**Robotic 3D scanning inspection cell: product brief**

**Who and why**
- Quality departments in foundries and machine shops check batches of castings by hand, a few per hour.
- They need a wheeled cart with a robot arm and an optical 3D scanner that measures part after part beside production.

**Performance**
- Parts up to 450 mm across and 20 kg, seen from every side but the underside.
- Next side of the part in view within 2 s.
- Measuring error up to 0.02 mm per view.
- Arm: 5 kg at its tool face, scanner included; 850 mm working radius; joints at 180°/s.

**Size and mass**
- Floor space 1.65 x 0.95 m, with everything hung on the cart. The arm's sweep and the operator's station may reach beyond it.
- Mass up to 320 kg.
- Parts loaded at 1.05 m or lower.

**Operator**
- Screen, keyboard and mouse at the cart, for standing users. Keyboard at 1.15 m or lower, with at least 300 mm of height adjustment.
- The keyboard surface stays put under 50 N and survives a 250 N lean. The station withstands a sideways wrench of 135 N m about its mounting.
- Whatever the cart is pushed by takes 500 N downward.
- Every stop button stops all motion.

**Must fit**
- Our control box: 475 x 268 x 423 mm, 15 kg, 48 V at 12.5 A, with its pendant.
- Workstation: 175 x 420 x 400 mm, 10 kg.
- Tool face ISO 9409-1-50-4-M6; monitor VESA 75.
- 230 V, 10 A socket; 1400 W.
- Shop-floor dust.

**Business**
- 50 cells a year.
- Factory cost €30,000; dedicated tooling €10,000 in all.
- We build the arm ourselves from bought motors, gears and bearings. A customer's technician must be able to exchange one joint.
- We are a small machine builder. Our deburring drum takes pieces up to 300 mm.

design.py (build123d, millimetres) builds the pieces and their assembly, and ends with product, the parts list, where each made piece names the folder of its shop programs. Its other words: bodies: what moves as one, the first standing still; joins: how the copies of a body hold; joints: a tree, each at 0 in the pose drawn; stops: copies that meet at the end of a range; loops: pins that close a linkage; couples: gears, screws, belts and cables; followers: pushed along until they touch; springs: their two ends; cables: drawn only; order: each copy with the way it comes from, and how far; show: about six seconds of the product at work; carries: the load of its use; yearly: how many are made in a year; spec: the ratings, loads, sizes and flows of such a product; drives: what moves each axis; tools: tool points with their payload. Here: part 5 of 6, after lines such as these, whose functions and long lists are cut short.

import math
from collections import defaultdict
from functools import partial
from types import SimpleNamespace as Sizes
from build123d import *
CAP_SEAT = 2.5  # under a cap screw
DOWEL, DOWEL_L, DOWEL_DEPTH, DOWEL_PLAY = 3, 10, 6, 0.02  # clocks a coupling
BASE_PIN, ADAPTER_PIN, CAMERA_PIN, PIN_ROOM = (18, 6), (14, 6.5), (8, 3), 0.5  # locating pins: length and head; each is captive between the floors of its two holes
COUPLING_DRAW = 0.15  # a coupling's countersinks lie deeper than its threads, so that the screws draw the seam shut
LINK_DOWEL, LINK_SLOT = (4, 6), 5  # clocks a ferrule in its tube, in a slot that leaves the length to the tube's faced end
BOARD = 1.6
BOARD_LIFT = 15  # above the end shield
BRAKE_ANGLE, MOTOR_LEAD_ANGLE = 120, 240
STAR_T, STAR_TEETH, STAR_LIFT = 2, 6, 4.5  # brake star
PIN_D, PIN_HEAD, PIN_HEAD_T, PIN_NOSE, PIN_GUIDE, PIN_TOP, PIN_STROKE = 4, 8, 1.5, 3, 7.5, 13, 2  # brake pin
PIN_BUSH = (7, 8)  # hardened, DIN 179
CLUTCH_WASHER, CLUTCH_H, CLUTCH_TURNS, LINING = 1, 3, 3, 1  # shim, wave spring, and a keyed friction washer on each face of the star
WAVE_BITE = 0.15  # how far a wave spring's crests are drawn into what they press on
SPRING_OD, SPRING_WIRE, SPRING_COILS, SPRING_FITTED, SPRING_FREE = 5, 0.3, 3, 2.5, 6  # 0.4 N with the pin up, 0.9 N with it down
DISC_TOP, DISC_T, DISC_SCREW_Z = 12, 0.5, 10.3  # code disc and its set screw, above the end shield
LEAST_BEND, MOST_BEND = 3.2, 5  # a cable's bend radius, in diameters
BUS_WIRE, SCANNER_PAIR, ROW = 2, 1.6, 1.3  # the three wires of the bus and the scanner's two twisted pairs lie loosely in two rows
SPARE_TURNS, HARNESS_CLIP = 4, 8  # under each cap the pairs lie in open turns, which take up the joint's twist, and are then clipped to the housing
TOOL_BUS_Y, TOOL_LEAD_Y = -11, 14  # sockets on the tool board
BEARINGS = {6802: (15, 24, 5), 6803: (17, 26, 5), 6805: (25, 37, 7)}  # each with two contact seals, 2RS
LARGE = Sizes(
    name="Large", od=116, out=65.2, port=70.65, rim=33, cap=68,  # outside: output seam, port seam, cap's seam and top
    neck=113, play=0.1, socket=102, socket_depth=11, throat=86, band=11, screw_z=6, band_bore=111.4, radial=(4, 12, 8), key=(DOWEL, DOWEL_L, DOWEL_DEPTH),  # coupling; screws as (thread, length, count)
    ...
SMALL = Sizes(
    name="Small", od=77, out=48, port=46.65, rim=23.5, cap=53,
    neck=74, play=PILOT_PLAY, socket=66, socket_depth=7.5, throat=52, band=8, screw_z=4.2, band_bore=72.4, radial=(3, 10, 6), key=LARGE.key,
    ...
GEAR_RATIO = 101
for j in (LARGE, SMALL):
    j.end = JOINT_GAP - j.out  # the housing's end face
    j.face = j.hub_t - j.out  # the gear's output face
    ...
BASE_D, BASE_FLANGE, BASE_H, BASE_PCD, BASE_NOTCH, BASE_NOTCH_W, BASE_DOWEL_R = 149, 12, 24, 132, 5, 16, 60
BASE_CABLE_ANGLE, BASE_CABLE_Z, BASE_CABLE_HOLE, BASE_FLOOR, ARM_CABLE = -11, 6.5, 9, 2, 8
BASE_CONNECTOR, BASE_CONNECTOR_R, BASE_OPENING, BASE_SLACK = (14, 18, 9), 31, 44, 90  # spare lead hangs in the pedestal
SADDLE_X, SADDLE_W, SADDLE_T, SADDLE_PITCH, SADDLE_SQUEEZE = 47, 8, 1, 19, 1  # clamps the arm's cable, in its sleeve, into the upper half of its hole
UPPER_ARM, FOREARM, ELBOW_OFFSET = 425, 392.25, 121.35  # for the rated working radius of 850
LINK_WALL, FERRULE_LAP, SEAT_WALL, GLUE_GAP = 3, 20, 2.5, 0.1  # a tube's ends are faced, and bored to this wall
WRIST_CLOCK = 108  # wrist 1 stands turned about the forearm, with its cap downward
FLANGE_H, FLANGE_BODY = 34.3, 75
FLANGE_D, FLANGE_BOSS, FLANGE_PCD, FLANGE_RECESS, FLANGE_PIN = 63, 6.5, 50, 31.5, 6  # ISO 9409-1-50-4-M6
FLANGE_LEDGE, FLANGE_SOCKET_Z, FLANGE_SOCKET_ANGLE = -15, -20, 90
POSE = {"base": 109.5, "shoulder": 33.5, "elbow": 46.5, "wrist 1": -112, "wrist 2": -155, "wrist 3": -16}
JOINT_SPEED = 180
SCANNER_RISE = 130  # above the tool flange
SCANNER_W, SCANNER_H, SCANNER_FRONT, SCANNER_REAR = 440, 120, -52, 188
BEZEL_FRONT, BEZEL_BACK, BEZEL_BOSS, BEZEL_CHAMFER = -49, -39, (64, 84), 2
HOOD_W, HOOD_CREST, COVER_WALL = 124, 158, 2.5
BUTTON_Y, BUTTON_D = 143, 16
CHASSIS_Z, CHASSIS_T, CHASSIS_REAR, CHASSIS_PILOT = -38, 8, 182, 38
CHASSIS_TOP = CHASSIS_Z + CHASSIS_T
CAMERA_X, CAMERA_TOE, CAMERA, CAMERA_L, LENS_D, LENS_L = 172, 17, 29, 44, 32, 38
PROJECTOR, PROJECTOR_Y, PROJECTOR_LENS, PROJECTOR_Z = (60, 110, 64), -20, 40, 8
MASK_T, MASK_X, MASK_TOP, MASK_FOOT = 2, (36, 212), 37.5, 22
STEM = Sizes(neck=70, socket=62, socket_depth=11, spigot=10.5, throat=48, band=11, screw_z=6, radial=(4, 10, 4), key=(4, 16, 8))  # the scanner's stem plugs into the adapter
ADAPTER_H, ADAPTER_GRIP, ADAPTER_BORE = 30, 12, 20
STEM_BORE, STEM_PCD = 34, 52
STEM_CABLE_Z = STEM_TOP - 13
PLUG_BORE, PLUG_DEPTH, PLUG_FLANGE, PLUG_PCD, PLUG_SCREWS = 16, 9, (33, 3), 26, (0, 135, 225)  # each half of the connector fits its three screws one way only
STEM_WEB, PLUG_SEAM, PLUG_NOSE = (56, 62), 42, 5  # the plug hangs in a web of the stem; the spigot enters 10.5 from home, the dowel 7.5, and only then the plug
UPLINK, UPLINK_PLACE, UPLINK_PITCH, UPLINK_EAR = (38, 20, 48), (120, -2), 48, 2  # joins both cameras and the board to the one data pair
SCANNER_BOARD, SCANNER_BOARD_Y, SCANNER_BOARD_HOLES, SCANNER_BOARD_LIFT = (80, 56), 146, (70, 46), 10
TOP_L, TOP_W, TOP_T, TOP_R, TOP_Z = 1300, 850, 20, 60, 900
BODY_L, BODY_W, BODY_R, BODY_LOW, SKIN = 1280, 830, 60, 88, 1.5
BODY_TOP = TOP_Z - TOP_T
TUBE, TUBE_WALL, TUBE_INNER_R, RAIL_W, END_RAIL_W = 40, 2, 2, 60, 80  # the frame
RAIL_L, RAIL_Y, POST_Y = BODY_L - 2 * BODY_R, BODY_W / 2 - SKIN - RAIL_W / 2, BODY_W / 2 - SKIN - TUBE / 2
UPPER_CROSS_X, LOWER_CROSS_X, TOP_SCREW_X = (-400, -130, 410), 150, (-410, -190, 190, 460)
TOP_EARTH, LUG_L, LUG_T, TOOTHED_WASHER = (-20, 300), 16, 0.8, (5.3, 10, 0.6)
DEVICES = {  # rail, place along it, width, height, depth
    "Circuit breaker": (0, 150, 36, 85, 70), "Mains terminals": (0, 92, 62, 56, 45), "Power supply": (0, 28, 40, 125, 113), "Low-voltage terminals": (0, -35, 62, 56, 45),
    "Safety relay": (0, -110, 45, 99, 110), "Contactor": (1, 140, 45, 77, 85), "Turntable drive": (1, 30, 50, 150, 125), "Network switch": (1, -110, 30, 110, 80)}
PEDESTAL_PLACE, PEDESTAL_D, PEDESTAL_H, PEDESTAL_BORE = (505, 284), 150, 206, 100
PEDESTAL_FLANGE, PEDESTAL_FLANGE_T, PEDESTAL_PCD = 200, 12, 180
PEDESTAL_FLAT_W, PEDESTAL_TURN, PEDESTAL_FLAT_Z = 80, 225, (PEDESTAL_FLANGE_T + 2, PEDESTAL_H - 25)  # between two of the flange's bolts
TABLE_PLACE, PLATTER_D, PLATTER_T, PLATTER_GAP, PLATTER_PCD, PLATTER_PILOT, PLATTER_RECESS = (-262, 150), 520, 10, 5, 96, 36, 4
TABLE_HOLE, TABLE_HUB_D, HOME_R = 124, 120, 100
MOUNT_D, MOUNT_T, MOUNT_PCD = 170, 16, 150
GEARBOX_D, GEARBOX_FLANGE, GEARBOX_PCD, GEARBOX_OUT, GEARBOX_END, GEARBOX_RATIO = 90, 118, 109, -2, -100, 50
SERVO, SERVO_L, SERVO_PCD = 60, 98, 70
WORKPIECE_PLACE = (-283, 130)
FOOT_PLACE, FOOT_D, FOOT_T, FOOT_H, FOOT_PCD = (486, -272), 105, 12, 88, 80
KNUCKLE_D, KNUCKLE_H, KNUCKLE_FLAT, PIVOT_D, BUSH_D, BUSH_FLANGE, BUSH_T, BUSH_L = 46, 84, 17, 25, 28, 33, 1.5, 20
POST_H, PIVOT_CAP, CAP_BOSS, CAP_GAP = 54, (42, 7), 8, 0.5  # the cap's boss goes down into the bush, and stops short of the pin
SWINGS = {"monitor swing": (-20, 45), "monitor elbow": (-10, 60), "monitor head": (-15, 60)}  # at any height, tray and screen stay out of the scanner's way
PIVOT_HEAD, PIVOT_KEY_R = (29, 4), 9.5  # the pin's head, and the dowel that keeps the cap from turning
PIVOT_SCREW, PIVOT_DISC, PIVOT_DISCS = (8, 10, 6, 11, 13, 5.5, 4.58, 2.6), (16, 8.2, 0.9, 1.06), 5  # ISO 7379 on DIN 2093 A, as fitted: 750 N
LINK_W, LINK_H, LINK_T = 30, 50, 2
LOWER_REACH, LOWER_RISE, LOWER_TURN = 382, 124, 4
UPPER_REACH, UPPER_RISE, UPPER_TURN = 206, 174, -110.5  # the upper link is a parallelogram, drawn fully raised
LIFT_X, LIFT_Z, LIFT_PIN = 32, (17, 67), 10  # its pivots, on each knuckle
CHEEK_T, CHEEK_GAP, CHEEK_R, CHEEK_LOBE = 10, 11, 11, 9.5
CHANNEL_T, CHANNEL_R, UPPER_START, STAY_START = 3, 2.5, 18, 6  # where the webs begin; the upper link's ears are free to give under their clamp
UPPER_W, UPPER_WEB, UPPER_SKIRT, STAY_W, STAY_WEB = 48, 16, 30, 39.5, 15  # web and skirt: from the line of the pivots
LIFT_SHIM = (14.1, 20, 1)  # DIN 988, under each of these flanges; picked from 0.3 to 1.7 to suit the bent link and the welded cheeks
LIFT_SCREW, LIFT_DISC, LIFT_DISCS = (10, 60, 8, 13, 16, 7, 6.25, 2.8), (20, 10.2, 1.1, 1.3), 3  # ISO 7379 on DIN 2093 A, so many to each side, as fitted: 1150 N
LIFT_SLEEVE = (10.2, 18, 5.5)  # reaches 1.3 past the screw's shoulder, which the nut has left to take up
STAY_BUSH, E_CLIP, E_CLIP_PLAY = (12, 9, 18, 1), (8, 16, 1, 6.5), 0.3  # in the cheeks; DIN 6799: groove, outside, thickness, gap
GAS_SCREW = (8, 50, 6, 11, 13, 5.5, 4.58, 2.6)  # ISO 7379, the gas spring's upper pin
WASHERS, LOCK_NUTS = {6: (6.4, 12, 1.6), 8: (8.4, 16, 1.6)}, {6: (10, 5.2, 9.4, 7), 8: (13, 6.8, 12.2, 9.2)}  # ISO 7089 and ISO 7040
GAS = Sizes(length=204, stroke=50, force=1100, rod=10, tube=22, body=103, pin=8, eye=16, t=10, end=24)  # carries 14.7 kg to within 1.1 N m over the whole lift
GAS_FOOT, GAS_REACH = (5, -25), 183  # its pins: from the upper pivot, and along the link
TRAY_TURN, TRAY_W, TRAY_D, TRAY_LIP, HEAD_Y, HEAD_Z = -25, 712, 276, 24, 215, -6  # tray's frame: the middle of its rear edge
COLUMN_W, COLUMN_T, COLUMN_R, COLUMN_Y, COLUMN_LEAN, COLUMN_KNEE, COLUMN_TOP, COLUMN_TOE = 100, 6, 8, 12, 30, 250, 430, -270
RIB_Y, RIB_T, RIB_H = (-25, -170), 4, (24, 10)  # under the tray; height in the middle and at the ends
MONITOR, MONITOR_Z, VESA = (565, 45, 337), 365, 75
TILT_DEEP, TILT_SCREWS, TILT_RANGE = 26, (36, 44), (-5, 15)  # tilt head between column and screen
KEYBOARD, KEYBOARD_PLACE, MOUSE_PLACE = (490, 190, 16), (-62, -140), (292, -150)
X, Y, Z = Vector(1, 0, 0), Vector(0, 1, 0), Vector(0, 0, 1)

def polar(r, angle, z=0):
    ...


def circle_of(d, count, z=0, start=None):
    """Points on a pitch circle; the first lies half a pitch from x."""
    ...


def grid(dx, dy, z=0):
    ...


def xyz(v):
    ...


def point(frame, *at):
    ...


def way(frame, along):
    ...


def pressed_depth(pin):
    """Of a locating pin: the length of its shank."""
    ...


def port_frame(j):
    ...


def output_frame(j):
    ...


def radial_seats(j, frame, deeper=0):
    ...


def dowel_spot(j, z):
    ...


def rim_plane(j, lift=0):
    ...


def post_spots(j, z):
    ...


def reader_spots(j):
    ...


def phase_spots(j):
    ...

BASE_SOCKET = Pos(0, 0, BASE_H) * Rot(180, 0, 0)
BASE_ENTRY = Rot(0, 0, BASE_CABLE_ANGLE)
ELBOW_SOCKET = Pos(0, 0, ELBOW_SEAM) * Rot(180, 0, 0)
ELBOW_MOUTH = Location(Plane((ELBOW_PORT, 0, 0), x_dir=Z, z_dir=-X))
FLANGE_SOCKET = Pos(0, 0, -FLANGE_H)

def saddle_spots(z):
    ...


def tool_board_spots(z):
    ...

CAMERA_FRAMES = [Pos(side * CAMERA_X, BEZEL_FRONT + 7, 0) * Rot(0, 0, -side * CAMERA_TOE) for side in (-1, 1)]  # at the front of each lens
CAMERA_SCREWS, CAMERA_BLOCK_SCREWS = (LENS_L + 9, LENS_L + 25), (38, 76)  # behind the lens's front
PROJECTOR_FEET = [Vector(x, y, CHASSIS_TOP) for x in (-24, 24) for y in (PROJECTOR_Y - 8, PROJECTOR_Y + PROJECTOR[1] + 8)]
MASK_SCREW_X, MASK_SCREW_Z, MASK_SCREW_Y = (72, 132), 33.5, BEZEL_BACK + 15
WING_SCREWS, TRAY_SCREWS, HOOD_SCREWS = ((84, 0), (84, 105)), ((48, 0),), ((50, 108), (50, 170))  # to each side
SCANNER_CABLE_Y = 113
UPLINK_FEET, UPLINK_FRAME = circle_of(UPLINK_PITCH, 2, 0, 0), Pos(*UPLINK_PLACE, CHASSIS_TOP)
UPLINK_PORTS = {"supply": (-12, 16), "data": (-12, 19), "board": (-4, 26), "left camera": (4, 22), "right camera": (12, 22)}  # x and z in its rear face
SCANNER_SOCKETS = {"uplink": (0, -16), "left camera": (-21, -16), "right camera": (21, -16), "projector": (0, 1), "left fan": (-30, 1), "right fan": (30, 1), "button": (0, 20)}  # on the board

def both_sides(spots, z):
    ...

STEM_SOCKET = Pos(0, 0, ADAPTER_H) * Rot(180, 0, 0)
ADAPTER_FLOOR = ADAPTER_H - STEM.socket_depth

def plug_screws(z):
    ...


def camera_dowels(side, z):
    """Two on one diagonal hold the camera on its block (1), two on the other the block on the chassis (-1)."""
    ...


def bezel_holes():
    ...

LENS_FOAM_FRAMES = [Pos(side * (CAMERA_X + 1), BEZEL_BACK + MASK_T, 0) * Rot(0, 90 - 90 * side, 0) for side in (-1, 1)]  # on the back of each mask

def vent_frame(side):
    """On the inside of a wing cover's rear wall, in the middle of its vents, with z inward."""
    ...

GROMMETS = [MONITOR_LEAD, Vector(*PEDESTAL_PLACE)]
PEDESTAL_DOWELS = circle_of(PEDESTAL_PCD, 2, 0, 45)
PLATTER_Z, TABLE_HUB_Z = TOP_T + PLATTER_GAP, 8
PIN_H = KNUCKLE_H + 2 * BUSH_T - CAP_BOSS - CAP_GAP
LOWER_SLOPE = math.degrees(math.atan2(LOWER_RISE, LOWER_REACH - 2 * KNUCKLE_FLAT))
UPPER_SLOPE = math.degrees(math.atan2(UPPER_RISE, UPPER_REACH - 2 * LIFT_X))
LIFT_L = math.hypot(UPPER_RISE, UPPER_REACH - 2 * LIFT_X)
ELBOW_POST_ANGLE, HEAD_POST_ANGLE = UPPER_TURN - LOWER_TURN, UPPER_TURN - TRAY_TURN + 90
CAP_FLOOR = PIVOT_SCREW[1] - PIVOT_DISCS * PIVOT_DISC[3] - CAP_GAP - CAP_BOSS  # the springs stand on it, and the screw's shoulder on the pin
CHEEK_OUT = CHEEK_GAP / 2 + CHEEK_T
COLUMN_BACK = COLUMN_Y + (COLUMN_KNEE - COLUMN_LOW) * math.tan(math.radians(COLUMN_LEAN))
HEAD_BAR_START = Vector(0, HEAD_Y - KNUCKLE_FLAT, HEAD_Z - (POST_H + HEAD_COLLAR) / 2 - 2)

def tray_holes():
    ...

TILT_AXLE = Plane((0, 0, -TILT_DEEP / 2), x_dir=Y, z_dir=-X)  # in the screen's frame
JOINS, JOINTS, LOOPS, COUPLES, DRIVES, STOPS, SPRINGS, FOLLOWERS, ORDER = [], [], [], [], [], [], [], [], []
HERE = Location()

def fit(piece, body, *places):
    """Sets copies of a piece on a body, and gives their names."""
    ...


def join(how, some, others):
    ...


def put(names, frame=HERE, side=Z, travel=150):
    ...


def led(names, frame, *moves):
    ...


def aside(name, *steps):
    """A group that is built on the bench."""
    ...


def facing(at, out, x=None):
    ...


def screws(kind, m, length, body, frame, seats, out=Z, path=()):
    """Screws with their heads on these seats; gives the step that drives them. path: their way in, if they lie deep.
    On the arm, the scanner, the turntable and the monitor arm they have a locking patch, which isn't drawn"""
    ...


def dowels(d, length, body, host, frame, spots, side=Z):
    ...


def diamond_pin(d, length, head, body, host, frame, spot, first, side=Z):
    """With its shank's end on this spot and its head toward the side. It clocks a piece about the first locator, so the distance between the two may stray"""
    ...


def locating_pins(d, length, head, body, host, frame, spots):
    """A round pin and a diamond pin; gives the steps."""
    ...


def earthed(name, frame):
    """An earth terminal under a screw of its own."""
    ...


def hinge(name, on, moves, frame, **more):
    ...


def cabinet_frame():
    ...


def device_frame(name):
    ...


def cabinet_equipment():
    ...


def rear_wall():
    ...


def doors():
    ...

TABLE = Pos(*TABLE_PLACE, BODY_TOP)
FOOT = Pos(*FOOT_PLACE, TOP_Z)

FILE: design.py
def top_and_turntable():
    top, mount = fit("Top", "cabinet", Pos(0, 0, BODY_TOP)), fit("Turntable mount", "cabinet", TABLE)
    motor = TABLE * Pos(0, 0, GEARBOX_END)
    housing, output, pinion = fit("Gearbox housing", "cabinet", TABLE), fit("Gearbox output", "platter", TABLE), fit("Gearbox input", "turntable rotor", TABLE)
    case, shaft = fit("Servo case", "cabinet", motor), fit("Servo shaft", "turntable rotor", motor)
    sensor, grommet = TABLE * Pos(0, HOME_R, 0), fit("Top grommet", "cabinet", *[Pos(p + Z * TOP_Z) for p in GROMMETS])
    foot, pin = fit("Monitor foot", "cabinet", FOOT), fit("Pivot pin", "cabinet", FOOT * Pos(0, 0, FOOT_H) * Rot(0, 0, LOWER_TURN))
    join("press", grommet, top)
    join("glue", pin, foot)
    pinned = aside("monitor foot", put(foot), put(pin, side=-Z, travel=200))
    fitted = aside("top", put(top), put(grommet), dowels(8, 18, "cabinet", top, Pos(*PEDESTAL_PLACE, TOP_Z - 12), PEDESTAL_DOWELS), *earthed("top", facing((*TOP_EARTH, BODY_TOP), -Z, Y)), put(mount, side=-Z), screws("Cap screw", 6, 25, "cabinet", TABLE, circle_of(MOUNT_PCD, 4, -MOUNT_T, 0), -Z),
                   put(housing + output + pinion, side=-Z), screws("Cap screw", 5, 16, "cabinet", TABLE, circle_of(GEARBOX_PCD, 4, -MOUNT_T - 8, 0), -Z),
                   put(case + shaft, side=-Z), screws("Cap screw", 5, 16, "cabinet", motor, circle_of(SERVO_PCD, 4, -7), -Z),
                   put(fit("Home sensor", "cabinet", sensor), side=-Z), put(fit("Home sensor nut", "cabinet", sensor * Pos(0, 0, -4)), side=-Z),
                   put(pinned), screws("Cap screw", 6, 30, "cabinet", FOOT, circle_of(FOOT_PCD, 4, -TOP_T), -Z))
    ORDER.append(put(fitted, travel=300))
    heads = [Vector(x, y, BODY_TOP - TUBE) for x in TOP_SCREW_X for y in (-RAIL_Y, RAIL_Y)]  # on spacers, so that they stand under the rails
    hatched = [p for p in heads if p.Y > 0 > p.X]
    for spots, way_in in ((hatched, [-Z * 250, Y * 100]), ([p for p in heads if p not in hatched], [-Z * 75, -Y * 900])):
        ORDER.extend([led(fit("Top spacer", "cabinet", *map(Pos, spots)), HERE, *way_in), screws("Cap screw", 8, 50, "cabinet", HERE, spots, -Z, way_in)])
    ORDER.extend([put(fit("Turntable hub", "platter", TABLE)), screws("Cap screw", 6, 25, "platter", TABLE, circle_of(FLANGE_PCD, 4, PLATTER_Z - 11))])
    frame = TABLE * Pos(0, 0, PLATTER_Z)
    platter = fit("Platter", "platter", frame)
    flagged = aside("platter", put(platter), dowels(6, 8, "platter", platter, frame, [(0, HOME_R, -2)], -Z))
    ORDER.extend([put(flagged), screws("Countersunk screw", 6, 25, "platter", frame, circle_of(PLATTER_PCD, 4, PLATTER_T - 0.2, 0))])
    hinge("turntable", "cabinet", "platter", frame)
    hinge("turntable rotor", "cabinet", "turntable rotor", motor)
    COUPLES.append({"follows": "turntable rotor", "drive": "turntable", "ratio": GEARBOX_RATIO, "between": pinion + output, "unit": True})
    DRIVES.append({"joint": "turntable", "by": case + shaft, "rated": 28, "peak": 60, "speed": 60, "brake": False})


# ---------------------------------------------------------------- the arm
def plugged_into(j, socket):
    """The frame of the output that sits in this socket."""
    return socket * output_frame(j).inverse()


def next_wrist(housing, angle):
    return housing * Pos(0, 0, -SMALL.out - SMALL.port) * Rot(0, 0, angle) * Rot(0, -90, 0)


BASE = Pos(*PEDESTAL_PLACE, TOP_Z + PEDESTAL_H)
J1 = plugged_into(LARGE, BASE * BASE_SOCKET) * Rot(0, 0, POSE["base"])
J2 = plugged_into(LARGE, J1 * port_frame(LARGE)) * Rot(0, 0, POSE["shoulder"])
J3 = J2 * Pos(UPPER_ARM, 0, 0) * Rot(0, 0, 180)
ELBOW = J3 * Pos(0, 0, -ELBOW_OFFSET) * Rot(0, 0, POSE["elbow"])
J4 = ELBOW * Pos(FOREARM, 0, 0) * Rot(WRIST_CLOCK, 0, 0) * Rot(0, 0, 180)
J5 = next_wrist(J4, POSE["wrist 1"])
J6 = next_wrist(J5, POSE["wrist 2"])
FLANGE = J6 * Pos(0, 0, -SMALL.out - FLANGE_H) * Rot(180, 0, 0) * Rot(0, 0, POSE["wrist 3"])
SCANNER = FLANGE * Pos(0, 0, SCANNER_RISE)
MODULES = {  # size, frame and link of the housing; socket and link of the output; whether the housing is the side that moves
    "base": (LARGE, J1, "shoulder link", BASE * BASE_SOCKET, "cabinet", True),
    "shoulder": (LARGE, J2, "upper arm", J1 * port_frame(LARGE), "shoulder link", True),
    "elbow": (LARGE, J3, "upper arm", ELBOW * ELBOW_SOCKET, "forearm", False),
    "wrist 1": (SMALL, J4, "forearm", J5 * port_frame(SMALL), "wrist 1 link", False),
    "wrist 2": (SMALL, J5, "wrist 1 link", J6 * port_frame(SMALL), "wrist 2 link", False),
    "wrist 3": (SMALL, J6, "wrist 2 link", FLANGE * FLANGE_SOCKET, "tool", False)}


def socket_dowel(j, socket, body, host):
    d, length, depth = j.key
    return dowels(d, length, body, host, socket, [dowel_spot(j, j.socket_depth + depth - length)], -Z)


def radial_screws(j, socket, body):
    return [screws("Countersunk screw", *j.radial[:2], body, HERE, [at + along * (0.2 - COUPLING_DRAW)], -along) for at, along in radial_seats(j, socket)]


def fasten(j, socket, body):
    """The radial screws of a coupling, and the band that is stretched over them."""
    return radial_screws(j, socket, body) + [{"put": fit(f"{j.name} band", body, socket), "in_place": "opened"}]


def joint_module(name):
    """Builds one joint on the bench; gives the group, and the steps that close it once the cables are in."""
    j, frame, link, socket, output, housing_moves = MODULES[name]
    out, spinning, slipping, pushing, catching = plugged_into(j, socket), f"{name} rotor", f"{name} star", f"{name} brake", f"{name} brake pin"
    keyed = frame * Rot(0, 0, 180)  # the shaft's flats face the low side of the rim, where a key reaches the set screw

    def own(piece, body=link, z=0):
        return fit(f"{j.name} {piece}", body, {output: out, spinning: keyed}.get(body, frame) * Pos(0, 0, z))

    def bearing(number, body, z):
        return fit(f"Inner ring {number}", spinning, frame * Pos(0, 0, z)), fit(f"Outer ring {number}", body, frame * Pos(0, 0, z))

    housing, stator, windings, ring_, seal, shield = own("housing"), own("stator", z=j.stack_z), own("windings", z=j.stack_z), own("circular spline"), own("shaft seal", z=j.seal_z), own("end shield")
    shaft, rotor, wave = own("rotor shaft", spinning), own("rotor", spinning, j.stack_z), own("wave generator", spinning)
    star, disc = own("brake star", slipping, j.top + STAR_LIFT), own("code disc", spinning, j.top)
    washer, clutch, clip = own("clutch washer", spinning, j.clutch_z), own("clutch spring", spinning, j.clutch_z + CLUTCH_WASHER), own("circlip", spinning, j.clip_z)
    linings = own("friction washer", spinning, j.top + STAR_LIFT - LINING), own("friction washer", spinning, j.top + STAR_LIFT + STAR_T)
    spacer, grub = own("gear spacer", spinning), fit("Set screw M2x3", spinning, keyed * facing((j.key_flat + 3, 0, j.top + DISC_SCREW_Z), X))
    preload, bush = own("preload washer", z=j.roof + BEARINGS[j.rear][2] - WAVE_BITE), own("tube bush", z=j.board_z + BOARD)
    flexspline, hub, tube, magnet = own("flexspline", output), own("output hub", output), own("cable tube", output), own("magnet ring", output, j.top)
    front, rear = bearing(j.front, output, j.front_z), bearing(j.rear, link, j.roof)
    brake, board = frame * Pos(polar(j.pin_r, BRAKE_ANGLE)), own("drive board", z=j.board_z)
    solenoid, plunger = fit("Brake solenoid", link, brake * Pos(0, 0, j.board_z + BOARD)), fit("Brake plunger", pushing, brake * Pos(0, 0, j.board_z + BOARD))
    spring, pin = fit("Brake spring", link, brake * Pos(0, 0, j.top)), fit("Brake pin", catching, brake * Pos(0, 0, j.top))
    guide = fit("Brake bush", link, brake * Pos(0, 0, j.top - PIN_BUSH[1]))
    sleeve = fit(f"{j.name} lead sleeve", link, frame * Pos(polar(j.coil_r, MOTOR_LEAD_ANGLE, j.top)))
    readers = [fit(piece, link, frame * Rot(0, 0, angle) * Pos(r, 0, j.board_z))[0] for piece, (r, angle) in zip(("Optical reader", "Magnetic reader"), reader_spots(j))]
    anchor, snap_ring = own("harness clip", z=j.over + ROW - 10), own("snap ring", spinning, j.snap_z)
    join("glue", stator + anchor, housing)
    join("glue", rotor, shaft)
    join("press", front[0] + rear[0], shaft)
    join("snap", clip + snap_ring, shaft)
    join("press", hub, tube)
    join("glue", magnet, tube)  # with a retaining compound that lets go when it is warmed
    join("press", seal, ring_)
    join("press", sleeve + guide, shield)
    join("press", bush, board)
    join("solder", solenoid + readers, board)

    # The gear's grease is shut in by the shaft seal toward the motor, and by the sealed front bearing in its O-ring toward the hollow shaft.
    gear = aside(f"{name} gear", put(ring_ + flexspline + wave), put(seal, frame), {"put": own("O-ring", output, j.o_ring_z), "in_place": "opened"})
    spindle = aside(f"{name} spindle", put(shaft), put(rotor, frame, -Z), put(rear[0] + rear[1], frame))
    lined = aside(f"{name} hub", put(hub), put(tube, frame, -Z))
    guided = aside(f"{name} shield", put(shield), put(guide, frame), put(sleeve, frame))
    fitted = aside(f"{name} board", put(board), put(readers, frame, -Z), put(solenoid + plunger, frame), put(bush, frame))
    group = aside(f"{name} joint", put(housing), socket_dowel(j, frame * port_frame(j), link, housing), put(stator + windings, frame), put(gear, frame, -Z),
                  screws("Cap screw", *j.gear_screws[:2], link, frame, circle_of(j.gear_pcd, j.gear_screws[2], j.seat - j.gear_flange), -Z),
                  put(spindle, frame), put(spacer, frame, -Z), put(front[0] + front[1], frame, -Z), put(snap_ring, frame, -Z), put(lined, frame, -Z),
                  screws("Cap screw", *j.hub_screws[:2], output, out, circle_of(j.hub_pcd, j.hub_screws[2], j.face - j.hub_plate), -Z),
                  put(preload, frame), put(guided, frame), screws("Cap screw", *j.shield_screws[:2], link, frame, circle_of(j.shield_pcd, j.shield_screws[2], j.floor + j.shield_t)),
                  put(spring, frame), put(pin, frame), put(washer, frame), put(clutch, frame), put(linings[0], frame), put(star, frame), put(linings[1], frame), put(clip, frame),
                  put(disc, frame), put(grub, keyed, X, 20), put(magnet, frame),
                  put(fit(f"Standoff {BOARD_LIFT}", link, *[frame * Pos(p) for p in post_spots(j, j.top)]), frame), put(fitted, frame),
                  put(fit(f"Standoff {j.post}", link, *[frame * Pos(p) for p in post_spots(j, j.board_z + BOARD)]), frame), put(own("slide ring", output, -j.out), frame, -Z))
    closing = [put(anchor, frame, travel=60), put(fit(f"{j.name} gasket", link, frame * Location(rim_plane(j))), frame, travel=70), put(own("cap"), frame, travel=70),
               screws("Sealing screw", 3, 8, link, frame, post_spots(j, j.post_top + CAP_SEAT), path=[Z * 45])]

    turned = POSE[name] * (-1 if name == "wrist 3" else 1)
    hinge(name, *((output, link) if housing_moves else (link, output)), frame, range=[-360 - turned, 360 - turned])
    hinge(spinning, link, spinning, frame)
    COUPLES.append({"follows": spinning, "drive": name, "ratio": GEAR_RATIO if housing_moves else -GEAR_RATIO, "between": wave + flexspline, "unit": True})
    DRIVES.append({"joint": name, "by": stator + rotor, "rated": j.rated, "peak": j.peak, "speed": JOINT_SPEED, "brake": True})
    hinge(slipping, spinning, slipping, frame, holds_by=linings[0] + star)
    # The solenoid holds the pin down; without current the spring lifts its head between the star's teeth.
    # To release, the motor takes the star's load off the pin, and 48 V for 50 ms push with 2.5 N; then a quarter of 1.5 W holds with 1.5 N.
    JOINTS.extend({"name": body, "type": "slide", "on": link, "moves": body, "at": xyz(point(brake, 0, 0, j.top)), "axis": xyz(way(frame, Z)), "range": [0, PIN_STROKE]} for body in (pushing, catching))
    FOLLOWERS.append({"joint": catching, "between": pin + plunger, "toward": 1})
    SPRINGS.append({"copy": spring[0], "from": [link, xyz(point(brake, 0, 0, j.top))], "to": [catching, xyz(point(brake, 0, 0, j.top + SPRING_FITTED))]})
    SPRINGS.append({"copy": clutch[0], "from": [spinning, xyz(point(frame, 0, 0, j.clutch_z + CLUTCH_WASHER))], "to": [spinning, xyz(point(frame, 0, 0, j.top + STAR_LIFT - LINING))]})
    DRIVES.append({"joint": pushing, "by": solenoid + plunger, "rated": 1.5, "peak": 2.5, "speed": 150, "brake": False})
    return group, closing


def link_tube(j, body, *sockets):
    tube, ferrules = fit(f"{j.name} link tube", body, sockets[0] * Pos(0, 0, -j.flare) * Rot(180, 0, 0)), fit(f"{j.name} ferrule", body, *sockets)
    join("glue", tube, ferrules)
    steps, pinned = [put(tube)], facing((j.link_od / 2 - LINK_DOWEL[1] - 0.1, 0, -j.flare - FERRULE_LAP / 2), X)
    for ferrule, socket in zip(ferrules, sockets):
        steps += [put([ferrule], socket), dowels(*LINK_DOWEL, body, [ferrule], socket * pinned, [Vector()])]
    return aside(f"{body} tube", *steps)


def arm():
    pedestal, base = fit("Pedestal", "cabinet", Pos(*PEDESTAL_PLACE, TOP_Z) * Rot(0, 0, PEDESTAL_TURN)), fit("Arm base", "cabinet", BASE)
    entry = BASE * BASE_ENTRY
    sleeve, connector = fit("Cable sleeve", "cabinet", entry * facing((BASE_D / 2, 0, BASE_CABLE_Z), X, Y)), fit("Base connector", "cabinet", entry * Pos(BASE_CONNECTOR_R, 0, BASE_FLOOR))
    join("press", sleeve, base)
    join("glue", connector, base)
    cabled = aside("base", put(base), socket_dowel(LARGE, BASE * BASE_SOCKET, "cabinet", base), put(connector), put(sleeve, entry, X), put(fit("Cable saddle", "cabinet", entry * Pos(0, 0, BASE_CABLE_Z)), side=-Z, travel=30),
                   screws("Button screw", 3, 6, "cabinet", entry, saddle_spots(BASE_CABLE_Z - SADDLE_T), -Z))
    ORDER.extend([put(pedestal), screws("Cap screw", 10, 30, "cabinet", BASE, circle_of(PEDESTAL_PCD, 4, PEDESTAL_FLANGE_T - PEDESTAL_H, 0)),
                  *locating_pins(8, *BASE_PIN, "cabinet", pedestal, BASE, circle_of(2 * BASE_DOWEL_R, 2, -pressed_depth(BASE_PIN))), put(cabled), screws("Cap screw", 8, 20, "cabinet", BASE, circle_of(BASE_PCD, 4, BASE_FLANGE - BASE_NOTCH))])

    groups, closings = zip(*[joint_module(name) for name in MODULES])
    elbow, flange = fit("Elbow", "forearm", ELBOW), fit("Tool flange", "tool", FLANGE)
    ports = [frame * port_frame(j) for j, frame, *_ in MODULES.values()]
    elbow_socket, elbow_mouth, flange_socket = ELBOW * ELBOW_SOCKET, ELBOW * ELBOW_MOUTH, FLANGE * FLANGE_SOCKET
    pinned = aside("elbow casting", put(elbow), socket_dowel(LARGE, elbow_socket, "forearm", elbow), socket_dowel(SMALL, elbow_mouth, "forearm", elbow))
    plug = FLANGE * facing(polar(FLANGE_BODY / 2, FLANGE_SOCKET_ANGLE, FLANGE_SOCKET_Z), polar(1, FLANGE_SOCKET_ANGLE))
    tool = aside("tool flange", put(flange), socket_dowel(SMALL, flange_socket, "tool", flange), put(fit("Tool board", "tool", FLANGE * Pos(0, 0, FLANGE_LEDGE) * Rot(0, 180, 0)), FLANGE, -Z),
                 screws("Button screw", 3, 6, "tool", FLANGE, tool_board_spots(FLANGE_LEDGE - BOARD), -Z), put(fit("Tool socket", "tool", plug), plug))
    steps = [put(groups[0])]
    for group, j, socket, body, side in (  # side: +Z where the socket comes onto the spigot
            (groups[1], LARGE, ports[0], "shoulder link", -Z), (link_tube(LARGE, "upper arm", ports[1], ports[2]), LARGE, ports[1], "upper arm", -Z), (groups[2], LARGE, ports[2], "upper arm", Z),
            (pinned, LARGE, elbow_socket, "forearm", Z), (link_tube(SMALL, "forearm", elbow_mouth, ports[3]), SMALL, elbow_mouth, "forearm", -Z), (groups[3], SMALL, ports[3], "forearm", Z),
            (groups[4], SMALL, ports[4], "wrist 1 link", Z), (groups[5], SMALL, ports[5], "wrist 2 link", Z), (tool, SMALL, flange_socket, "tool", Z)):
        steps += [put(group, socket, side, 60), *fasten(j, socket, body)]
    ORDER.extend([put(aside("arm", *steps)), *fasten(LARGE, BASE * BASE_SOCKET, "cabinet"), *sum(closings, [])])


# ---------------------------------------------------------------- the scanner
COOLERS = [facing((side * PROJECTOR[0] / 2, PROJECTOR_Y + 70, 4), side * X, Y) for side in (-1, 1)]
SCANNER_BOARD_Z = CHASSIS_TOP + SCANNER_BOARD_LIFT

def scanner():
    def part(piece, *places):
        return fit(piece, "tool", *[SCANNER * place for place in places or [HERE]])

    def screw(kind, m, length, seats, out=Z, frame=HERE):
        return screws(kind, m, length, "tool", SCANNER * frame, seats, out, [out * (length + 25)])

    adapter, socket = fit("Scanner adapter", "tool", FLANGE), FLANGE * STEM_SOCKET
    pinned = aside("adapter", put(adapter), diamond_pin(FLANGE_PIN, *ADAPTER_PIN, "tool", adapter, FLANGE, polar(FLANGE_PCD / 2, 90, pressed_depth(ADAPTER_PIN)), Z * pressed_depth(ADAPTER_PIN), -Z), socket_dowel(STEM, socket, "tool", adapter),
                   put(fit("Scanner socket", "tool", FLANGE * Pos(0, 0, ADAPTER_FLOOR)), FLANGE), screws("Cap screw", 3, 8, "tool", FLANGE, plug_screws(ADAPTER_FLOOR + PLUG_FLANGE[1])))
    ORDER.extend([put(pinned, FLANGE), screws("Cap screw", 6, 20, "tool", FLANGE, circle_of(FLANGE_PCD, 4, ADAPTER_GRIP))])
    chassis = part("Scanner chassis")
    stem = aside("stem", put(fit("Scanner stem", "tool", FLANGE)), put(fit("Scanner plug", "tool", FLANGE), FLANGE, -Z), screws("Cap screw", 3, 8, "tool", FLANGE, plug_screws(STEM_WEB[0] - PLUG_FLANGE[1]), -Z, [-Z * 45]))
    steps = [put(chassis), put(stem, SCANNER, -Z), screw("Cap screw", 5, 10, circle_of(STEM_PCD, 4, CHASSIS_TOP - 5.2)),
             put(part("Left mask") + part("Right mask"), SCANNER), screw("Button screw", 3, 8, both_sides([(x, MASK_SCREW_Y) for x in MASK_SCREW_X], CHASSIS_TOP + MASK_T)),
             put(part("Scanner bezel"), SCANNER, -Y), screw("Button screw", 3, 6, [h.at + Y * MASK_T for h in bezel_holes()], Y)]
    for name, frame, foam, mask in zip(("left camera", "right camera"), CAMERA_FRAMES, part("Lens foam", *LENS_FOAM_FRAMES), ("Left mask-1", "Right mask-1")):
        join("glue", [foam], [mask])  # stretched over the lens, it sticks to the mask as the camera slides home
        block = part("Camera block", frame)
        camera = aside(name, put(block), *locating_pins(DOWEL, *CAMERA_PIN, "tool", block, SCANNER * frame, camera_dowels(1, -CAMERA / 2 - pressed_depth(CAMERA_PIN))), put(part("Camera", frame) + part("Camera lens", frame), SCANNER), {"put": [foam], "in_place": "opened"},
                       screw("Cap screw", 3, 10, [(0, y, -CAMERA / 2 - 6) for y in CAMERA_SCREWS], -Z, frame))
        steps += [led(camera, SCANNER * frame, (0, 20, 0), (0, 0, 100)), dowels(DOWEL, 12, "tool", chassis, SCANNER * frame, camera_dowels(-1, CHASSIS_Z), -Z),
                  screw("Cap screw", 4, 12, [(0, y, CHASSIS_Z + 4.2) for y in CAMERA_BLOCK_SCREWS], -Z, frame)]
    wings = []
    for hand, side in (("Left", -1), ("Right", 1)):
        cover, mat = part(f"{hand} wing cover"), part("Filter mat", vent_frame(side))
        join("glue", mat, cover)
        wings.append(aside(f"{hand.lower()} wing", put(cover), put(mat, SCANNER, -Y, 200)))
    steps += [put(part("Uplink", UPLINK_FRAME), SCANNER), screw("Button screw", 3, 8, [p + Z * UPLINK_EAR for p in UPLINK_FEET], frame=UPLINK_FRAME),
              put(wings[0], SCANNER, -X, 200), put(wings[1], SCANNER, X, 200), put(part("Scanner pan"), SCANNER, -Z),
              screw("Button screw", 3, 8, both_sides(WING_SCREWS + TRAY_SCREWS, CHASSIS_Z - 3), -Z)]
    projector, cooling = part("Projector"), []
    for frame in COOLERS:
        sink = part("Heat sink", frame)
        join("glue", sink, projector)
        cooling.append(put(sink + part("Scanner fan", frame * Pos(0, 0, 17)), SCANNER * frame))
    cooled = aside("projector", put(projector + part("Projector lens", Pos(0, BEZEL_FRONT, PROJECTOR_Z))), *cooling)
    posts, button = [p + Y * SCANNER_BOARD_Y for p in grid(*SCANNER_BOARD_HOLES)], Pos(0, BUTTON_Y, SCANNER_H / 2)
    hood = aside("hood", put(part("Scanner hood")), put(part("Scanner button", button), SCANNER), put(part("Scanner button nut", button * Pos(0, 0, -COVER_WALL - 3)), SCANNER, -Z))
    steps += [led(cooled, SCANNER, (0, 24, 0), (0, 0, 120)), screw("Cap screw", 4, 10, [p + Z * 4 for p in PROJECTOR_FEET]),
              put(part(f"Standoff {SCANNER_BOARD_LIFT}", *[Pos(p + Z * CHASSIS_TOP) for p in posts]), SCANNER), put(part("Scanner board", Pos(0, SCANNER_BOARD_Y, SCANNER_BOARD_Z)), SCANNER),
              screw("Button screw", 3, 6, [p + Z * (SCANNER_BOARD_Z + BOARD) for p in posts]), put(hood, SCANNER), screw("Tapping screw", 2.9, 19, both_sides(HOOD_SCREWS, CHASSIS_Z - 3), -Z)]
    ORDER.extend([put(aside("scanner", *steps), SCANNER), *radial_screws(STEM, socket, "tool")])  # calibrated on the bench, it goes on and comes off closed


# ---------------------------------------------------------------- the monitor arm
LOWER_KNUCKLE = FOOT * Pos(0, 0, FOOT_H + BUSH_T) * Rot(0, 0, LOWER_TURN)
ELBOW_POST = LOWER_KNUCKLE * Pos(LOWER_REACH, 0, (KNUCKLE_H + POST_H) / 2 + LOWER_RISE) * Rot(0, 0, 180)
ELBOW_KNUCKLE = ELBOW_POST * Pos(0, 0, BUSH_T) * Rot(0, 0, ELBOW_POST_ANGLE - 180)
HEAD_KNUCKLE = ELBOW_KNUCKLE * Pos(UPPER_REACH, 0, UPPER_RISE) * Rot(0, 0, 180)
HEAD_POST = HEAD_KNUCKLE * Pos(0, 0, -BUSH_T) * Rot(0, 0, 180 - HEAD_POST_ANGLE)
TRAY = HEAD_POST * Rot(0, 0, 90) * Pos(0, -HEAD_Y, -HEAD_Z)
SCREEN = TRAY * facing((0, COLUMN_BACK - COLUMN_T / 2 - TILT_DEEP, MONITOR_Z), -Y, X)
LOWER_LINK = LOWER_KNUCKLE * Pos(KNUCKLE_FLAT, 0, KNUCKLE_H / 2) * Rot(0, -LOWER_SLOPE, 0)
STAY, UPPER_LINK = [ELBOW_KNUCKLE * Pos(LIFT_X, 0, z) * Rot(0, -UPPER_SLOPE, 0) for z in LIFT_Z]
CLIPS = {"lower link": [LOWER_LINK * facing((x, LINK_W / 2, 0), Y, X) for x in (120, 290)], "upper link": [UPPER_LINK * facing((x, UPPER_W / 2, -12), Y, X) for x in (75, 140)],
         "head": [TRAY * facing((36, COLUMN_BACK + COLUMN_T / 2, COLUMN_KNEE + 25), Y, Z)]}


def lift(bushing):
    """The parallelogram between the two upper knuckles, with its gas spring; gives the group. bushing: for each knuckle's body, its copy and the steps that bush it."""
    def crosswise(frame, x, y=0, out=Y):
        return frame * facing((x, y, 0), out)

    def stacked(frame, *layers):
        """Pieces on the link, one on the other from the frame outward, as (piece, height, upside down); gives their steps, and the frame on the last."""
        steps = []
        for piece, high, over in layers:
            steps.append(put(fit(piece, "upper link", frame * Pos(0, 0, high * over) * Rot(180 * over, 0, 0)), frame, travel=30))
            frame *= Pos(0, 0, high)
        return steps, frame

    def bolted(x, screw, length, under_head, gap, under_nut):
        """A shoulder screw through the link from the near side; what lies under its nut begins so far from the far side."""
        before, head = stacked(crosswise(UPPER_LINK, x, -UPPER_W / 2, -Y), *under_head)
        after, _ = stacked(crosswise(UPPER_LINK, x, UPPER_W / 2 + gap), *under_nut)
        return [*before, put(fit(screw, "upper link", head * Pos(0, 0, -length)), head, travel=length + 20), *after]

    def nut(m):
        return [(f"Washer M{m}", WASHERS[m][2], False), (f"Lock nut M{m}", LOCK_NUTS[m][3], False)]

    link, stay = fit("Upper link", "upper link", UPPER_LINK), fit("Stay", "stay", STAY * Rot(180, 0, 0))
    foot, eye = point(ELBOW_KNUCKLE, LIFT_X + GAS_FOOT[0], 0, LIFT_Z[1] + GAS_FOOT[1]), point(UPPER_LINK, GAS_REACH, 0, 0)
    strut, span = Location(Plane(foot, x_dir=eye - foot, z_dir=(eye - foot).cross(way(UPPER_LINK, Y)))), (eye - foot).length
    spring = fit("Gas spring rod", "gas spring rod", strut) + fit("Gas spring tube", "gas spring tube", strut * Pos(span, 0, 0) * Rot(0, 0, 180))
    spacers = fit("Gas spring spacer", "upper link", *[crosswise(UPPER_LINK, GAS_REACH, side * (GAS.t / 2 + 0.5), side * Y) for side in (-1, 1)])
    discs, ends = [("Lift disc spring", LIFT_DISC[3], k % 2) for k in range(LIFT_DISCS)], []
    for (body, (knuckle, steps)), frame, x, clip_side in zip(bushing.items(), (ELBOW_KNUCKLE, HEAD_KNUCKLE), (0, LIFT_L), (-Z, Z)):
        cheeks = fit("Lift cheek", body, *[frame * facing((0, y, 0), -Y, X) for y in (CHEEK_OUT, -CHEEK_GAP / 2)])
        liners, shims, bushes = [fit(piece, body, *[frame * facing((LIFT_X, side * y, z), side * Y) for side in (1, -1)])
                                 for piece, y, z in (("Stay bush", CHEEK_OUT, LIFT_Z[0]), ("Lift shim", CHEEK_OUT, LIFT_Z[1]), ("Lift bush", CHEEK_OUT + LIFT_SHIM[2], LIFT_Z[1]))]
        pin = fit("Stay pin", "stay", crosswise(STAY, x))
        clips = fit("Stay clip", "stay", *[facing(point(STAY, x, side * (CHEEK_GAP / 2 - E_CLIP_PLAY), 0), way(STAY, -side * Y), -clip_side) for side in (-1, 1)])
        join("weld", cheeks, knuckle)
        for liner, bush, cheek in zip(liners, bushes, cheeks):
            join("press", [liner, bush], [cheek])
        join("press", pin, stay)
        join("snap", clips, pin)
        # Link and cheeks are measured, and the shims under the bushes are picked so that each lining just slides into its gap. The nut sets the friction:
        # four linings at 1150 N and 9 mm give 12.4 N m, the pins 3 more, and 50 N on the tray ask 11.2. Six discs in series have 1.5 of travel against wear.
        linings = fit("Lift lining", body, *[crosswise(UPPER_LINK, x, side * (UPPER_W / 2 - CHANNEL_T), -side * Y) for side in (-1, 1)])
        bolting = [put(linings, side=-Z, travel=90), *bolted(x, "Lift screw", LIFT_SCREW[1], discs, 0, [*discs, ("Lift sleeve", LIFT_SLEEVE[2], False), *nut(8)])]
        group = aside(body, put(knuckle), put(cheeks, frame, X), *steps, *[put(names, frame, side) for k, side in enumerate((Y, -Y)) for names in ([shims[k]], [liners[k], bushes[k]])])
        ends.append(Sizes(group=group, cheeks=cheeks, bush=bushes[0], lining=linings[0], bolting=bolting, pinning=[put(pin, STAY, Y, 50), put(clips, side=clip_side, travel=90)]))
    elbow, head = ends
    stayed = aside("stay", put(stay), put(head.group, ELBOW_KNUCKLE, X), *head.pinning)
    hanging = bolted(GAS_REACH, "Gas spring screw", GAS_SCREW[1], nut(8)[:1], GAS_SCREW[1] - UPPER_W - WASHERS[8][2], nut(6))  # its nut is tight on the shoulder, and leaves the link's sides free
    footing = dowels(GAS.pin, 30, "elbow knuckle", elbow.cheeks, crosswise(strut, 0, -15), [Vector()])

    hinge("monitor lift", "elbow knuckle", "upper link", crosswise(UPPER_LINK, 0, out=-Y), range=[round(-2 * UPPER_SLOPE, 2), 0], holds_by=link + [elbow.lining])
    hinge("lift head", "upper link", "head knuckle", crosswise(UPPER_LINK, LIFT_L, out=-Y))
    hinge("lift stay", "elbow knuckle", "stay", crosswise(STAY, 0, out=-Y))
    hinge("gas spring foot", "elbow knuckle", "gas spring rod", crosswise(strut, 0, out=-Y))
    JOINTS.append({"name": "gas spring", "type": "slide", "on": "gas spring rod", "moves": "gas spring tube", "at": xyz(eye), "axis": xyz(way(strut, X))})
    LOOPS.extend({"between": bodies, "at": xyz(at), "axis": xyz(way(STAY, Y))} for bodies, at in ((["stay", "head knuckle"], point(STAY, LIFT_L, 0, 0)), (["gas spring tube", "upper link"], eye)))
    STOPS.extend({"joint": "monitor lift", "at": at, "between": stay + [end.bush]} for at, end in ((0, elbow), (round(-2 * UPPER_SLOPE, 2), head)))
    return aside("upper link", put(link), put(spring, UPPER_LINK, -Z), put(spacers, UPPER_LINK, -Z), *hanging, put(elbow.group, ELBOW_KNUCKLE, -X), *elbow.bolting, footing,
                 put(stayed, UPPER_LINK, -Z), *head.bolting, *elbow.pinning, stuck("upper link", link, UPPER_LINK))


def stuck(body, host, frame):
    """The step that sticks a body's cable clips on."""
    clips = fit("Cable clip", body, *CLIPS[body])
    join("glue", clips, host)
    return put(clips, frame, Y)


def monitor_arm():
    def pivot(name, on, moves, frame, knuckle, knuckle_body, post, post_body, pin=None):
        """Gives the steps that bush the knuckle, pin the post and close the pivot. The screw is tight on the pin, and its disc springs press the keyed cap on the bushes' flanges."""
        bushes = fit("Pivot bush", knuckle_body, frame, frame * Pos(0, 0, KNUCKLE_H) * Rot(180, 0, 0))
        join("press", bushes, knuckle)
        pinning = []
        if not pin:
            pin = fit("Pivot pin", post_body, frame * Pos(0, 0, -BUSH_T))
            join("glue", pin, post)
            pinning = [put(pin, side=-Z)]
        key, top, high = dowels(DOWEL, 8, post_body, pin, frame, [(PIVOT_KEY_R, 0, PIN_H - BUSH_T - 5.5)]), frame * Pos(0, 0, KNUCKLE_H + BUSH_T), PIVOT_DISC[3]
        cap = fit("Pivot cap", post_body, top)
        discs = fit("Pivot disc spring", post_body, *[top * Pos(0, 0, CAP_FLOOR + (k + k % 2) * high) * Rot(180 * (k % 2), 0, 0) for k in range(PIVOT_DISCS)])
        screw = fit("Pivot screw", post_body, frame * Pos(0, 0, PIN_H - BUSH_T))
        hinge(name, on, moves, frame, range=list(SWINGS[name]), holds_by=cap + bushes[1:])
        STOPS.extend({"joint": name, "at": end, "between": post + knuckle} for end in SWINGS[name])
        return [put(bushes[:1], side=-Z), put(bushes[1:])], pinning, [key, put(cap, travel=20), *[put([disc], travel=20) for disc in discs], put(screw, travel=30)]

    low, lower, post = fit("Knuckle", "lower link", LOWER_KNUCKLE), fit("Lower link", "lower link", LOWER_LINK), fit("Elbow post", "lower link", ELBOW_POST)
    middle, high, head = fit("Knuckle", "elbow knuckle", ELBOW_KNUCKLE), fit("Knuckle", "head knuckle", HEAD_KNUCKLE), fit("Head post", "head", HEAD_POST)
    bar, column = fit("Head bar", "head", TRAY * Pos(HEAD_BAR_START) * Rot(0, 0, -90) * Rot(0, -COLUMN_LEAN, 0)), fit("Monitor column", "head", TRAY)
    sheet = TRAY * Pos(0, -TRAY_D / 2, 0) * Rot(180, 0, 0)
    tray, ribs = fit("Keyboard tray", "head", sheet), fit("Tray rib", "head", *[TRAY * Pos(0, y, 0) for y in RIB_Y])
    join("weld", lower, low + post)
    join("weld", bar, head + column)
    join("weld", column, tray)
    join("weld", ribs, column + tray)
    first = pivot("monitor swing", "cabinet", "lower link", LOWER_KNUCKLE, low, "lower link", ["Monitor foot-1"], "cabinet", ["Pivot pin-1"])
    second = pivot("monitor elbow", "lower link", "elbow knuckle", ELBOW_KNUCKLE, middle, "elbow knuckle", post, "lower link")
    third = pivot("monitor head", "head knuckle", "head", HEAD_KNUCKLE, high, "head knuckle", head, "head")
    lower_arm = aside("lower link", put(lower), put(low + post), *first[0], *second[1], stuck("lower link", lower, LOWER_LINK))
    upper_arm = lift({"elbow knuckle": (middle, second[0]), "head knuckle": (high, third[0])})
    carrier = aside("head", put(column), put(tray, TRAY, -Y, 300), put(ribs, side=-Z), put(bar, TRAY, Y), put(head, TRAY, Y), *third[1], stuck("head", column, TRAY),
                    put(fit("Tray grip", "head", sheet), sheet, Y), screws("Button screw", 4, 10, "head", sheet, [h.at - Y * SKIN for h in tray_holes()], -Y))
    tilt = fit("Tilt base", "head", SCREEN) + fit("Tilt plate", "screen", SCREEN)
    hinge("screen tilt", "head", "screen", SCREEN * Location(TILT_AXLE), range=list(TILT_RANGE), holds_by=tilt)
    screen = aside("screen", put(fit("Monitor", "screen", SCREEN) + fit("Monitor screen", "screen", SCREEN)), put(tilt, SCREEN, -Z), screws("Button screw", 4, 10, "screen", SCREEN, grid(VESA, VESA, -3), -Z))
    loose = fit("Keyboard", "head", TRAY * Pos(*KEYBOARD_PLACE)) + fit("Mouse", "head", TRAY * Pos(*MOUSE_PLACE))
    join("rests", loose, tray)
    ORDER.extend([put(lower_arm), *first[2], put(upper_arm), *second[2], put(carrier, side=-Z, travel=85), *third[2], put(screen, SCREEN),
                  screws("Button screw", 5, 10, "head", SCREEN, grid(*TILT_SCREWS, -TILT_DEEP - COLUMN_T), -Z), put(loose, travel=60)])


cabinet_frame()
cabinet_equipment()
top_and_turntable()
rear_wall()
arm()
scanner()
monitor_arm()
doors()
join("rests", fit("Workpiece", "platter", Pos(*WORKPIECE_PLACE, BODY_TOP + PLATTER_Z + PLATTER_T)), ["Platter-1"])
ORDER.append(put(["Workpiece-1"]))

# ================================================================ cables
CABLES = []
OUTER_LANES, INNER_LANES = (227, 218, 209, 200), (370, 379, 388, 397)  # y of the cable runs, in front of the electrical plate and behind it
DUCT_ROWS, DUCT_PITCH = 6, 10


def along(body, frame, *corners):
    return [(body, point(frame, Vector(corner))) for corner in corners]


def cable(d, corners, finish="black rubber", bend=MOST_BEND):
    """A cable through (body, point) corners, each rounded as widely as its legs allow."""
    legs = [b - a for (_, a), (_, b) in zip(corners, corners[1:])]
    room = [leg.length / (1 if k in (0, len(legs) - 1) else 2) for k, leg in enumerate(legs)]
    stations = [(*corners[0], legs[0].normalized())]
    for k, (body, at) in enumerate(corners[1:-1]):
        a, b = legs[k].normalized(), legs[k + 1].normalized()
        half = math.radians(a.get_angle(b)) / 2
        reach = min(bend * d * math.tan(half), room[k], room[k + 1])
        stations += [(body, at - a * reach, a), (body, at + (b - a).normalized() * reach * math.tan(half / 2), (a + b).normalized()), (body, at + b * reach, b)]
    stations.append((*corners[-1], legs[-1].normalized()))
    apart = [s for s, after in zip(stations, stations[1:]) if (after[1] - s[1]).length > 0.5] + stations[-1:]
    CABLES.append({"d": d, "finish": finish, "through": [[body, xyz(at), xyz(heading)] for body, at, heading in apart]})


def uplink_port(name):
    x, z = UPLINK_PORTS[name]
    return point(UPLINK_FRAME, x, UPLINK[1] / 2, z)


def arm_cables():
    """The bus goes from board to board; the scanner's two pairs run beside it, uncut. Gives their runs from the pedestal up."""
    entry, tool_board = BASE * BASE_ENTRY, FLANGE_LEDGE - BOARD

    def ways(name, row, y):
        """row: -1 for the bus, 1 for the scanner's pairs, which pass over it."""
        j, frame, link = MODULES[name][:3]
        board, shift = j.board_z + BOARD, row * ROW
        over = j.over + shift
        return Sizes(tube=along(link, frame, (shift, y, over)), port=along(link, frame, (j.drop + shift, y, over), (j.drop + shift, y, shift)),
                     tube_plug=along(link, frame, (j.tube_socket, y, over), (j.tube_socket, y, board)), port_plug=along(link, frame, (j.port_socket, y, over), (j.port_socket, y, board)))

    def spare_turns(name, y):
        """Over the tube's mouth, to one side; they wind up or open by one turn as the joint goes to either end."""
        j, frame, link = MODULES[name][:3]
        low, across, count = j.tube_top + j.spare_r, 2 * j.spare_r, 4 * SPARE_TURNS
        square = [(ROW + a * across, y + math.copysign(b * across, y)) for a, b in ((0, 0), (1, 0), (1, 1), (0, 1))]
        return along(link, frame, *[(*square[k % 4], low + (j.over + ROW - low) * k / count) for k in range(count + 1)])

    def from_connector(y):
        """With a loop of spare lead, so that it is plugged with the arm held above the base."""
        corners = (BASE_CONNECTOR_R - BASE_CONNECTOR[0] / 2, BASE_CABLE_Z), (BASE_OPENING / 2 - 5, BASE_CABLE_Z), (BASE_OPENING / 2 - 5, -BASE_SLACK), (-ROW, -BASE_SLACK)
        return along("cabinet", entry, *[(x, y, z) for x, z in corners])

    def from_cabinet(y):
        return along("cabinet", entry, (ROW, y, 30 - PEDESTAL_H), (ROW - 20, y, -BASE_SLACK - 20), (ROW - 20, y, -50), (ROW, y, 0))

    def in_elbow(row, y):
        return along("forearm", ELBOW, (row * ROW, y, row * ROW))

    for lane, finish in ((-1, "red rubber"), (0, "black rubber"), (1, "grey rubber")):
        y = lane * (BUS_WIRE + 0.1)
        bus = [ways(name, -1, y) for name in MODULES]
        cable(BUS_WIRE, from_connector(y) + bus[0].tube + bus[0].tube_plug, finish)
        cable(BUS_WIRE, bus[0].port_plug[::-1] + bus[0].port + bus[1].tube + bus[1].tube_plug, finish)
        cable(BUS_WIRE, bus[1].port_plug[::-1] + bus[1].port + bus[2].port[::-1] + bus[2].port_plug, finish)
        for near, between, far in ((bus[2], in_elbow(-1, y), bus[3]), (bus[3], [], bus[4]), (bus[4], [], bus[5])):
            cable(BUS_WIRE, near.tube_plug[::-1] + near.tube + between + far.port[::-1] + far.port_plug, finish)
        cable(BUS_WIRE, bus[5].tube_plug[::-1] + bus[5].tube + along("tool", FLANGE, (y, -ROW, tool_board - 14), (y, TOOL_BUS_Y, tool_board - 7), (y, TOOL_BUS_Y, tool_board)), finish)
    risers = []
    for port, side in (("supply", 1), ("data", -1)):  # their crimped contacts pass every tube and hole, and click into the scanner's socket last
        lane = side * (SCANNER_PAIR + 0.1) / 2
        run = from_cabinet(lane)
        for name in MODULES:
            through = spare_turns(name, lane) + ways(name, 1, lane).port
            run += (through if name in ("base", "shoulder") else through[::-1]) + in_elbow(1, lane) * (name == "elbow")
        risers.append(run + along("tool", FLANGE, (lane, ROW, ADAPTER_FLOOR - PLUG_DEPTH)))
        end = uplink_port(port)
        cable(SCANNER_PAIR, along("tool", FLANGE, (lane, 0, STEM_WEB[1]), (lane, 0, STEM_CABLE_Z), (lane, SCANNER_CABLE_Y, STEM_CABLE_Z))
              + along("tool", SCANNER, (lane, SCANNER_CABLE_Y, end.Z), (end.X, SCANNER_CABLE_Y + 8, end.Z), end), "blue rubber")
    for lane in (-ROW, ROW):
        cable(1.5, along("tool", FLANGE, (lane, FLANGE_BODY / 2 - 10, FLANGE_SOCKET_Z), (lane, TOOL_LEAD_Y + 5, FLANGE_SOCKET_Z), (lane, TOOL_LEAD_Y, tool_board)))
    for j, frame, link, *_ in MODULES.values():  # three phases, from the windings through the sleeve; they fan out to their holes in the board, and are soldered from above
        for k, (spread, finish) in enumerate(zip(phase_spots(j), ("red rubber", "white rubber", "black rubber"))):
            bundled = polar(j.coil_r, MOTOR_LEAD_ANGLE) + polar(0.6 * j.phase, MOTOR_LEAD_ANGLE - 60 - 120 * k)
            corners = (bundled, j.floor + (j.motor_l - j.stack) / 2), (bundled, j.top + 3), (spread, j.board_z - 3), (spread, j.board_z)
            cable(j.phase, along(link, frame, *[p + Z * z for p, z in corners]), finish)
    return risers


def scanner_cables():
    def plugged(name, z, d, *corners):
        x, y = SCANNER_SOCKETS[name]
        cable(d, along("tool", SCANNER, *corners, (x, SCANNER_BOARD_Y + y, z), (x, SCANNER_BOARD_Y + y, SCANNER_BOARD_Z + BOARD)))

    for hand, side, frame in zip(("left", "right"), (-1, 1), CAMERA_FRAMES):
        plugged(f"{hand} camera", 14, 3, point(frame, 0, LENS_L + CAMERA_L - 6, 0), point(frame, 0, LENS_L + CAMERA_L + 20, 0), (side * 80, 119, 14))
        plugged(f"{hand} fan", 2, 2, (side * 52, PROJECTOR_Y + 90, 4), (side * 52, PROJECTOR_Y + 104, 4), (side * 36, 104, 2))
    for name, frame, behind, across in (("left camera", CAMERA_FRAMES[0], 30, [(-80, 119), (uplink_port("left camera").X, 119)]), ("right camera", CAMERA_FRAMES[1], 12, [(uplink_port("right camera").X, 60)])):
        end = uplink_port(name)
        cable(3, along("tool", SCANNER, *[point(frame, -4, LENS_L + CAMERA_L + y, 0) for y in (-6, behind)], *[(x, y, end.Z) for x, y in across], end), "grey rubber")
    end = uplink_port("board")
    plugged("uplink", end.Z, 3, end, (end.X, 104, end.Z))
    plugged("projector", 12, 4, (0, PROJECTOR_Y + PROJECTOR[1], 12))
    plugged("button", 18, 2, (0, BUTTON_Y, SCANNER_H / 2 - 18), (0, BUTTON_Y, 32))


def terminal(name, row, k):
    """The k-th terminal in a device's upper (1) or lower (-1) row."""
    _, _, w, h, deep = DEVICES[name]
    return [point(device_frame(name), (k - (w // 7.5 - 1) / 2) * 7.5, row * (h - 14) / 2, deep - 16)]


def squared(d, y, start, end):
    """From each end straight to the lane at y, and square within it."""
    start, end = [[*map(Vector, side), *[Vector(Vector(side[-1]).X, y, Vector(side[-1]).Z)] * (abs(Vector(side[-1]).Y - y) > 1)] for side in (start, end)]
    a, b = start[-1], end[-1]
    return [*start, *[Vector(a.X, y, b.Z)] * (min(abs(a.X - b.X), abs(a.Z - b.Z)) > 2 * LEAST_BEND * d), *end[::-1]]


def lead(d, finish, y, start, end, beyond=()):
    cable(d, along("cabinet", HERE, *squared(d, y, start, end)) + list(beyond), finish)
